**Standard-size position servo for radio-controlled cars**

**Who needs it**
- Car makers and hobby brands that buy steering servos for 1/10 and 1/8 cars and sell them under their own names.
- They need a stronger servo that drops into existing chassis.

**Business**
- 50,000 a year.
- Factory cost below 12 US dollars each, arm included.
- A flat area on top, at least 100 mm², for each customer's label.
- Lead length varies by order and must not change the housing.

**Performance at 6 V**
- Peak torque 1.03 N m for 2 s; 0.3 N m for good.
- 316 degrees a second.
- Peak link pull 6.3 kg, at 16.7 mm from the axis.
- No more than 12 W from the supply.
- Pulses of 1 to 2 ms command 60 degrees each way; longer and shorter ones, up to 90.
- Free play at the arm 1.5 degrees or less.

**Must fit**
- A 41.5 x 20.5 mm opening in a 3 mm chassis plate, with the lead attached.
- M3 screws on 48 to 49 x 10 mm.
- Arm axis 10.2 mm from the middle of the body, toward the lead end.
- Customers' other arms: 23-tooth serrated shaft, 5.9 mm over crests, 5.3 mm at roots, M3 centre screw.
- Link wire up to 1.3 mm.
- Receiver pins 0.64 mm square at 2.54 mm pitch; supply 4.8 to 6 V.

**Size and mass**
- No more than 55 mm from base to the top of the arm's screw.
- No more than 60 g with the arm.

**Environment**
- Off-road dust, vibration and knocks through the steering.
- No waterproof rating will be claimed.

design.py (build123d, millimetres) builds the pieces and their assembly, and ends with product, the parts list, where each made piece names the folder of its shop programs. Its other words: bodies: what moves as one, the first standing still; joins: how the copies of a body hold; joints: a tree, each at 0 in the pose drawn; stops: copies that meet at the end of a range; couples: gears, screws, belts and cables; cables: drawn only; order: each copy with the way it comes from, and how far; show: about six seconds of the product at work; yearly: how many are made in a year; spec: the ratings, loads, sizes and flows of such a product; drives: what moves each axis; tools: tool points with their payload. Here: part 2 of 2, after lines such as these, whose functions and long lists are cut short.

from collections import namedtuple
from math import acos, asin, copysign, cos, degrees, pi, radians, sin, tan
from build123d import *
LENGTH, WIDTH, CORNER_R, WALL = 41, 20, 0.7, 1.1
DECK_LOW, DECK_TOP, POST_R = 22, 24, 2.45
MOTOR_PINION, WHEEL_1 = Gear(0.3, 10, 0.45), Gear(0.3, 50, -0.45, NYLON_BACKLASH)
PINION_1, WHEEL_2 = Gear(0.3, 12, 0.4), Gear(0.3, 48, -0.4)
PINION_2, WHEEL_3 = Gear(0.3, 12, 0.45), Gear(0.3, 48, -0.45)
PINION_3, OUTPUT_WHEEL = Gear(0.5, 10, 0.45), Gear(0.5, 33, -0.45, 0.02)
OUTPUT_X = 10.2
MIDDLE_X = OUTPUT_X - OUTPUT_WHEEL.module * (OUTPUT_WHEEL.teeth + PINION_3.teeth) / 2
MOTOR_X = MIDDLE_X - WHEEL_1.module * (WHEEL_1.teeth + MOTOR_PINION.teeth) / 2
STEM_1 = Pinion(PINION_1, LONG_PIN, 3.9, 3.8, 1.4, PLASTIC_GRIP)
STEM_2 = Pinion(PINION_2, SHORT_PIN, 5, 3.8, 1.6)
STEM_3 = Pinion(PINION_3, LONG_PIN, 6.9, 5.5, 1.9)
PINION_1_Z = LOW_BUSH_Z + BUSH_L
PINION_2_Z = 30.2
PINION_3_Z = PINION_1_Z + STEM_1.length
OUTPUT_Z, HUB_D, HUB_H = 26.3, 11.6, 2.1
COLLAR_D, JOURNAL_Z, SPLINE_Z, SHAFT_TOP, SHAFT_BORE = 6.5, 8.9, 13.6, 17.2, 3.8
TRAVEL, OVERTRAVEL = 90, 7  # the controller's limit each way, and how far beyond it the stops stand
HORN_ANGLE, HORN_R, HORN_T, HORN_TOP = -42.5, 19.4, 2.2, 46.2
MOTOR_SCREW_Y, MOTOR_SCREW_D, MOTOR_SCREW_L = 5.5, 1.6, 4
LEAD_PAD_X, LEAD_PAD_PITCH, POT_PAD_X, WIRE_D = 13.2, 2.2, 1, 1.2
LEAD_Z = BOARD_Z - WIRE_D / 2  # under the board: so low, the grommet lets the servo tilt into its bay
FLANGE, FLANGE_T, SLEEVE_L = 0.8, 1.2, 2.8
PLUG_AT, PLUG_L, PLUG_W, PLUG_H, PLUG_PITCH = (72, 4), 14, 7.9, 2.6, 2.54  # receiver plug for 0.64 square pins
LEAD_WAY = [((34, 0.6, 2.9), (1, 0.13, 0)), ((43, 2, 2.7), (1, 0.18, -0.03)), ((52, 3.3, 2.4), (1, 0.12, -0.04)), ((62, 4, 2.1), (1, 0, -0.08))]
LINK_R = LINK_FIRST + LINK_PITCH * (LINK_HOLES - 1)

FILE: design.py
def lead_wire(k, colour):
    """One wire of the flat lead, from its pad through the grommet to its contact."""
    y, x, east = k * WIRE_D, LENGTH / 2, [1, 0, 0]
    way = [([LEAD_PAD_X, k * LEAD_PAD_PITCH, LEAD_Z], east), ([x - WALL - FLANGE_T, y, LEAD_Z], east), ([x + FLANGE_T + SLEEVE_L, y, LEAD_Z], east),
           *[([p[0], p[1] + y, p[2]], heading) for p, heading in LEAD_WAY],
           *[([PLUG_AT[0] + depth, PLUG_AT[1] + k * PLUG_PITCH, PLUG_H / 2], east) for depth in (0, 4)]]
    return {"d": WIRE_D, "finish": colour + " plastic", "through": [["case", p, d] for p, d in way]}


def put(*copies, way=1, travel=20):
    return {"put": list(copies), "from": [0, 0, way], "travel": travel}


def copies(name, count):
    return [f"{name}-{k + 1}" for k in range(count)]


def spindle(name, x, z):
    return {"name": name, "type": "hinge", "on": "case", "moves": name, "at": [x, 0, z], "axis": [0, 0, 1]}


STALL_TORQUE, STEADY_TORQUE = 1.03, 0.3
LINK_AT = [OUTPUT_X + LINK_R * cos(radians(HORN_ANGLE)), LINK_R * sin(radians(HORN_ANGLE)), HORN_TOP]
CASE = {"material": "PA6-GF30", "finish": "#2a2b2b plastic"}
BRASS = {"material": "brass C360", "finish": "brass"}
STEEL = {"material": "case-hardening steel 16MnCr5", "finish": "steel"}
MOTOR = "brushed DC motor 17 x 16.5, 6 V, 14500 rpm, 6.3 mN m and 2 A at stall, with index hole"
POT = "servo potentiometer 5 kohm, 220 degrees, with long board legs"
BEARING = {"bought": "ball bearing MR106ZZ 6x10x3", "material": "steel", "finish": "steel"}

product = {
    "name": "Standard digital servo",
    "yearly": 50000,
    "pieces": {
        "Middle case": {"folder": "middle_case", **CASE},
        "Top cover": {"folder": "top_cover", **CASE},
        "Bottom cover": {"folder": "bottom_cover", **CASE},
        "Label": {"folder": "label", "material": "PET", "finish": "black plastic"},
        "Horn": {"folder": "horn", "material": "acetal (POM)", "finish": "#e8e8e6 plastic"},
        "Motor pinion": {"folder": "motor_pinion", **BRASS},
        "Wheel 1": {"folder": "wheel_1", "material": "PA6", "finish": "white plastic"},
        "Pinion 1": {"folder": "pinion_1", **BRASS},
        "Wheel 2": {"folder": "wheel_2", **BRASS},
        "Pinion 2": {"folder": "pinion_2", **STEEL},
        "Wheel 3": {"folder": "wheel_3", "material": "alloy steel 42CrMo4", "finish": "steel"},
        "Pinion 3": {"folder": "pinion_3", **STEEL},
        "Output gear": {"folder": "output_gear", **STEEL, "finish": "blackened steel"},
        "Coupler": {"folder": "coupler", "material": "acetal (POM)", "finish": "white plastic"},
        "Bush": {"folder": "bush", **BRASS},
        "Small bush": {"folder": "small_bush", **BRASS},
        "Grommet": {"folder": "grommet", "material": "rubber NBR", "finish": "black rubber"},
        "Board": {"folder": "board", "material": "FR4", "finish": "green plastic"},
        "Motor": {"bought": MOTOR, "material": "steel", "finish": "zinc steel", "grams": 11,
                  "threads": [{"male": False, "d": MOTOR_SCREW_D, "pitch": 0.35, "from": [0, y, 0], "to": [0, y, -2.7]} for y in (-MOTOR_SCREW_Y, MOTOR_SCREW_Y)]},
        "Motor rotor": {"bought": MOTOR, "material": "steel", "finish": "copper", "grams": 5},
        "Potentiometer": {"bought": POT, "material": "plastic", "finish": "dark grey plastic", "grams": 1},
        "Potentiometer shaft": {"bought": POT, "material": "brass", "finish": "brass", "grams": 0.5},
        "Lower bearing inner": {**BEARING, "grams": 0.25},
        "Lower bearing outer": {**BEARING, "grams": 0.45},
        "Upper bearing inner": {**BEARING, "grams": 0.25},
        "Upper bearing outer": {**BEARING, "grams": 0.45},
        "Long pin": {"bought": "ISO8734 2x14 hardened dowel pin", "material": "hardened steel", "finish": "steel", "grams": 0.34},
        "Short pin": {"bought": "ISO8734 1.5x10 hardened dowel pin", "material": "hardened steel", "finish": "steel", "grams": 0.14},
        "Case screw": {"bought": "TAPPING 2x28"},
        "Motor screw": {"bought": "ISO7045 M1.6x4 with locking patch"},
        "Potentiometer screw": {"bought": "TAPPING 1.7x4"},
        "Horn screw": {"bought": "ISO7045 M3x8 with locking patch", "finish": "blackened steel"},
        "Plug": {"bought": "JR servo plug housing, 3-way, 2.54 pitch", "material": "plastic", "finish": "black plastic", "grams": 0.25},
        "Contact": {"bought": "JR crimp socket contact, 3 A", "material": "brass", "finish": "brass", "grams": 0.08},
    },
    "bodies": {
        "case": ["Middle case-1"],
        "output": ["Output gear-1", "Coupler-1", "Lower bearing outer-1", "Upper bearing inner-1", "Horn-1", "Horn screw-1", "Potentiometer shaft-1"],
        "gear 3": ["Wheel 3-1", "Pinion 3-1"],
        "gear 2": ["Wheel 2-1", "Pinion 2-1"],
        "gear 1": ["Wheel 1-1", "Pinion 1-1"],
        "rotor": ["Motor rotor-1", "Motor pinion-1"],
    },
    "joins": [
        ["Label-1", "Top cover-1", "glue"],  # self-adhesive film
        ["Bush-1", "Middle case-1", "press"], ["Bush-2", "Top cover-1", "press"], ["Small bush-1", "Top cover-1", "press"],
        ["Short pin-1", "Middle case-1", "press"],
        ["Motor pinion-1", "Motor rotor-1", "press"],
        *[[f"Pinion {k}-1", f"Wheel {k}-1", "press"] for k in (1, 2, 3)],
        ["Horn-1", "Output gear-1", "press"], ["Coupler-1", "Output gear-1", "press"], ["Coupler-1", "Potentiometer shaft-1", "press"],
        # Each bearing is pressed home by its outer ring; the lower one then takes a light push onto the boss's crush ribs.
        ["Lower bearing outer-1", "Output gear-1", "press"], ["Upper bearing outer-1", "Top cover-1", "press"], ["Lower bearing inner-1", "Middle case-1", "press"],
        ["Board-1", "Motor-1", "solder"], ["Board-1", "Potentiometer-1", "solder"],
        *[[contact_name, "Plug-1", "snap"] for contact_name in copies("Contact", 3)],
    ],
    "joints": [
        {**spindle("output", OUTPUT_X, OUTPUT_Z + JOURNAL_Z), "range": [-TRAVEL, TRAVEL]},
        spindle("gear 3", MIDDLE_X, PINION_3_Z + STEM_3.length / 2),
        spindle("gear 2", MOTOR_X, PINION_2_Z + STEM_2.length / 2),
        spindle("gear 1", MIDDLE_X, PINION_1_Z + STEM_1.length / 2),
        spindle("rotor", MOTOR_X, DECK_LOW),
    ],
    "stops": [{"joint": "output", "at": side * (TRAVEL + OVERTRAVEL), "between": ["Output gear-1", "Top cover-1"]} for side in (-1, 1)],
    "couples": [
        {"follows": "gear 3", "drive": "output", "ratio": -OUTPUT_WHEEL.teeth / PINION_3.teeth, "between": ["Pinion 3-1", "Output gear-1"]},
        {"follows": "gear 2", "drive": "gear 3", "ratio": -WHEEL_3.teeth / PINION_2.teeth, "between": ["Pinion 2-1", "Wheel 3-1"]},
        {"follows": "gear 1", "drive": "gear 2", "ratio": -WHEEL_2.teeth / PINION_1.teeth, "between": ["Pinion 1-1", "Wheel 2-1"]},
        {"follows": "rotor", "drive": "gear 1", "ratio": -WHEEL_1.teeth / MOTOR_PINION.teeth, "between": ["Motor pinion-1", "Wheel 1-1"]},
    ],
    # 264:1 at 65%: 6.3 mN m, less 3% for bridge and lead, gives 1.05 N m at stall; 14500 rpm gives 329 degrees a second unloaded.
    "drives": [{"joint": "output", "by": ["Motor-1", "Motor rotor-1"], "rated": STEADY_TORQUE, "peak": STALL_TORQUE, "speed": 316, "brake": False}],
    "tools": [{"on": "Horn-1", "at": LINK_AT, "payload_kg": round(STALL_TORQUE / 9.81 / LINK_R * 1000, 1)}],
    # VCC: 4.8 to 6 V from the receiver, 2 A at stall; red and brown wires (0.33 mm2, 3 A contacts) to J1.
    # It feeds U2 and the bridge Q1 to Q4 (4 A; U1's 3.3 V turns the low side fully on).
    # +3V3: from regulator U2, 10 mA; it feeds controller U1 and the potentiometer.
    # Command: 1 to 2 ms pulses on the orange wire, through R5 to U1, give 60 degrees each way; longer and shorter ones are limited to 90.
    # Without them U1 turns the bridge off, as R3 and R4 do at power-up; there is no holding brake or stop button.
    # Bridge: FWD or REV alone drives, neither coasts, both short the motor through the low side (to stop it, and between PWM pulses).
    # Q5 and Q6 are cross-coupled, so no state turns on both FETs of a leg; U1 passes through 5 microseconds of coast at each change.
    # Current: the bridge returns through shunt R6, which U1 reads. It holds 2 A at most, and cuts back to 0.65 A after 2 s above that.
    # U1 is programmed through TP1; its program is left out
    # Motor: its two tabs are soldered into the board at M1, across the bridge.
    # Potentiometer: its three legs are soldered into the board at RV1 (+3V3, wiper to U1's analogue input, ground).
    "cables": [lead_wire(1, "#4a3a2e"), lead_wire(0, "#c8323c"), lead_wire(-1, "#e88a4a")],
    # The lead is soldered to the board through its grommet beforehand; tabs and legs are soldered from below, with the board on its pegs.
    # The potentiometer's flats are set to its null while they stand in view, and the output goes over them with its lug toward the lead.
    # The gears are greased
    "order": [
        put("Middle case-1"),
        put("Bush-1", "Short pin-1"),
        {"group": "motor", "steps": [put("Motor-1", "Motor rotor-1"), put("Motor pinion-1")]},
        put("@motor", way=-1, travel=30),
        put(*copies("Motor screw", 2)),
        put("Potentiometer-1", "Potentiometer shaft-1", way=-1, travel=30),
        put(*copies("Potentiometer screw", 2), way=-1),
        {"group": "amplifier", "steps": [put("Board-1"), {"put": ["Grommet-1"], "from": [1, 0, 0], "travel": 10}]},
        put("@amplifier", way=-1),
        put("Long pin-1"),
        {"group": "gear 1", "steps": [put("Wheel 1-1"), put("Pinion 1-1")]},
        put("@gear 1"),
        {"group": "gear 2", "steps": [put("Wheel 2-1"), put("Pinion 2-1")]},
        put("@gear 2"),
        {"group": "output", "steps": [put("Output gear-1"), put("Coupler-1", way=-1), put("Lower bearing inner-1", "Lower bearing outer-1", way=-1)]},
        put("@output"),
        {"group": "gear 3", "steps": [put("Pinion 3-1"), put("Wheel 3-1")]},
        put("@gear 3"),
        {"group": "cover", "steps": [put("Top cover-1"), put("Bush-2", "Small bush-1", way=-1), put("Upper bearing inner-1", "Upper bearing outer-1", way=-1)]},
        put("@cover", travel=25),
        put("Bottom cover-1", way=-1),
        put(*copies("Case screw", 4), way=-1, travel=32),
        put("Label-1"),
        put("Horn-1"),
        put("Horn screw-1"),
        {"group": "plug", "steps": [put("Plug-1"), {"put": copies("Contact", 3), "from": [-1, 0, 0], "travel": 15}]},
        put("@plug"),
    ],
    "show": [{"move": {"output": 60}, "seconds": 1}, {"move": {"output": -60}, "seconds": 1.5}, {"move": {"output": TRAVEL}, "seconds": 1.5},
             {"move": {"output": -TRAVEL}, "seconds": 1.5}, {"move": {"output": 0}, "seconds": 1}],
    "spec": {"grams": 50.5, "volts": 6, "watts": 12, "loads": [{"joint": "output", "newton_metres": STALL_TORQUE}]},
}
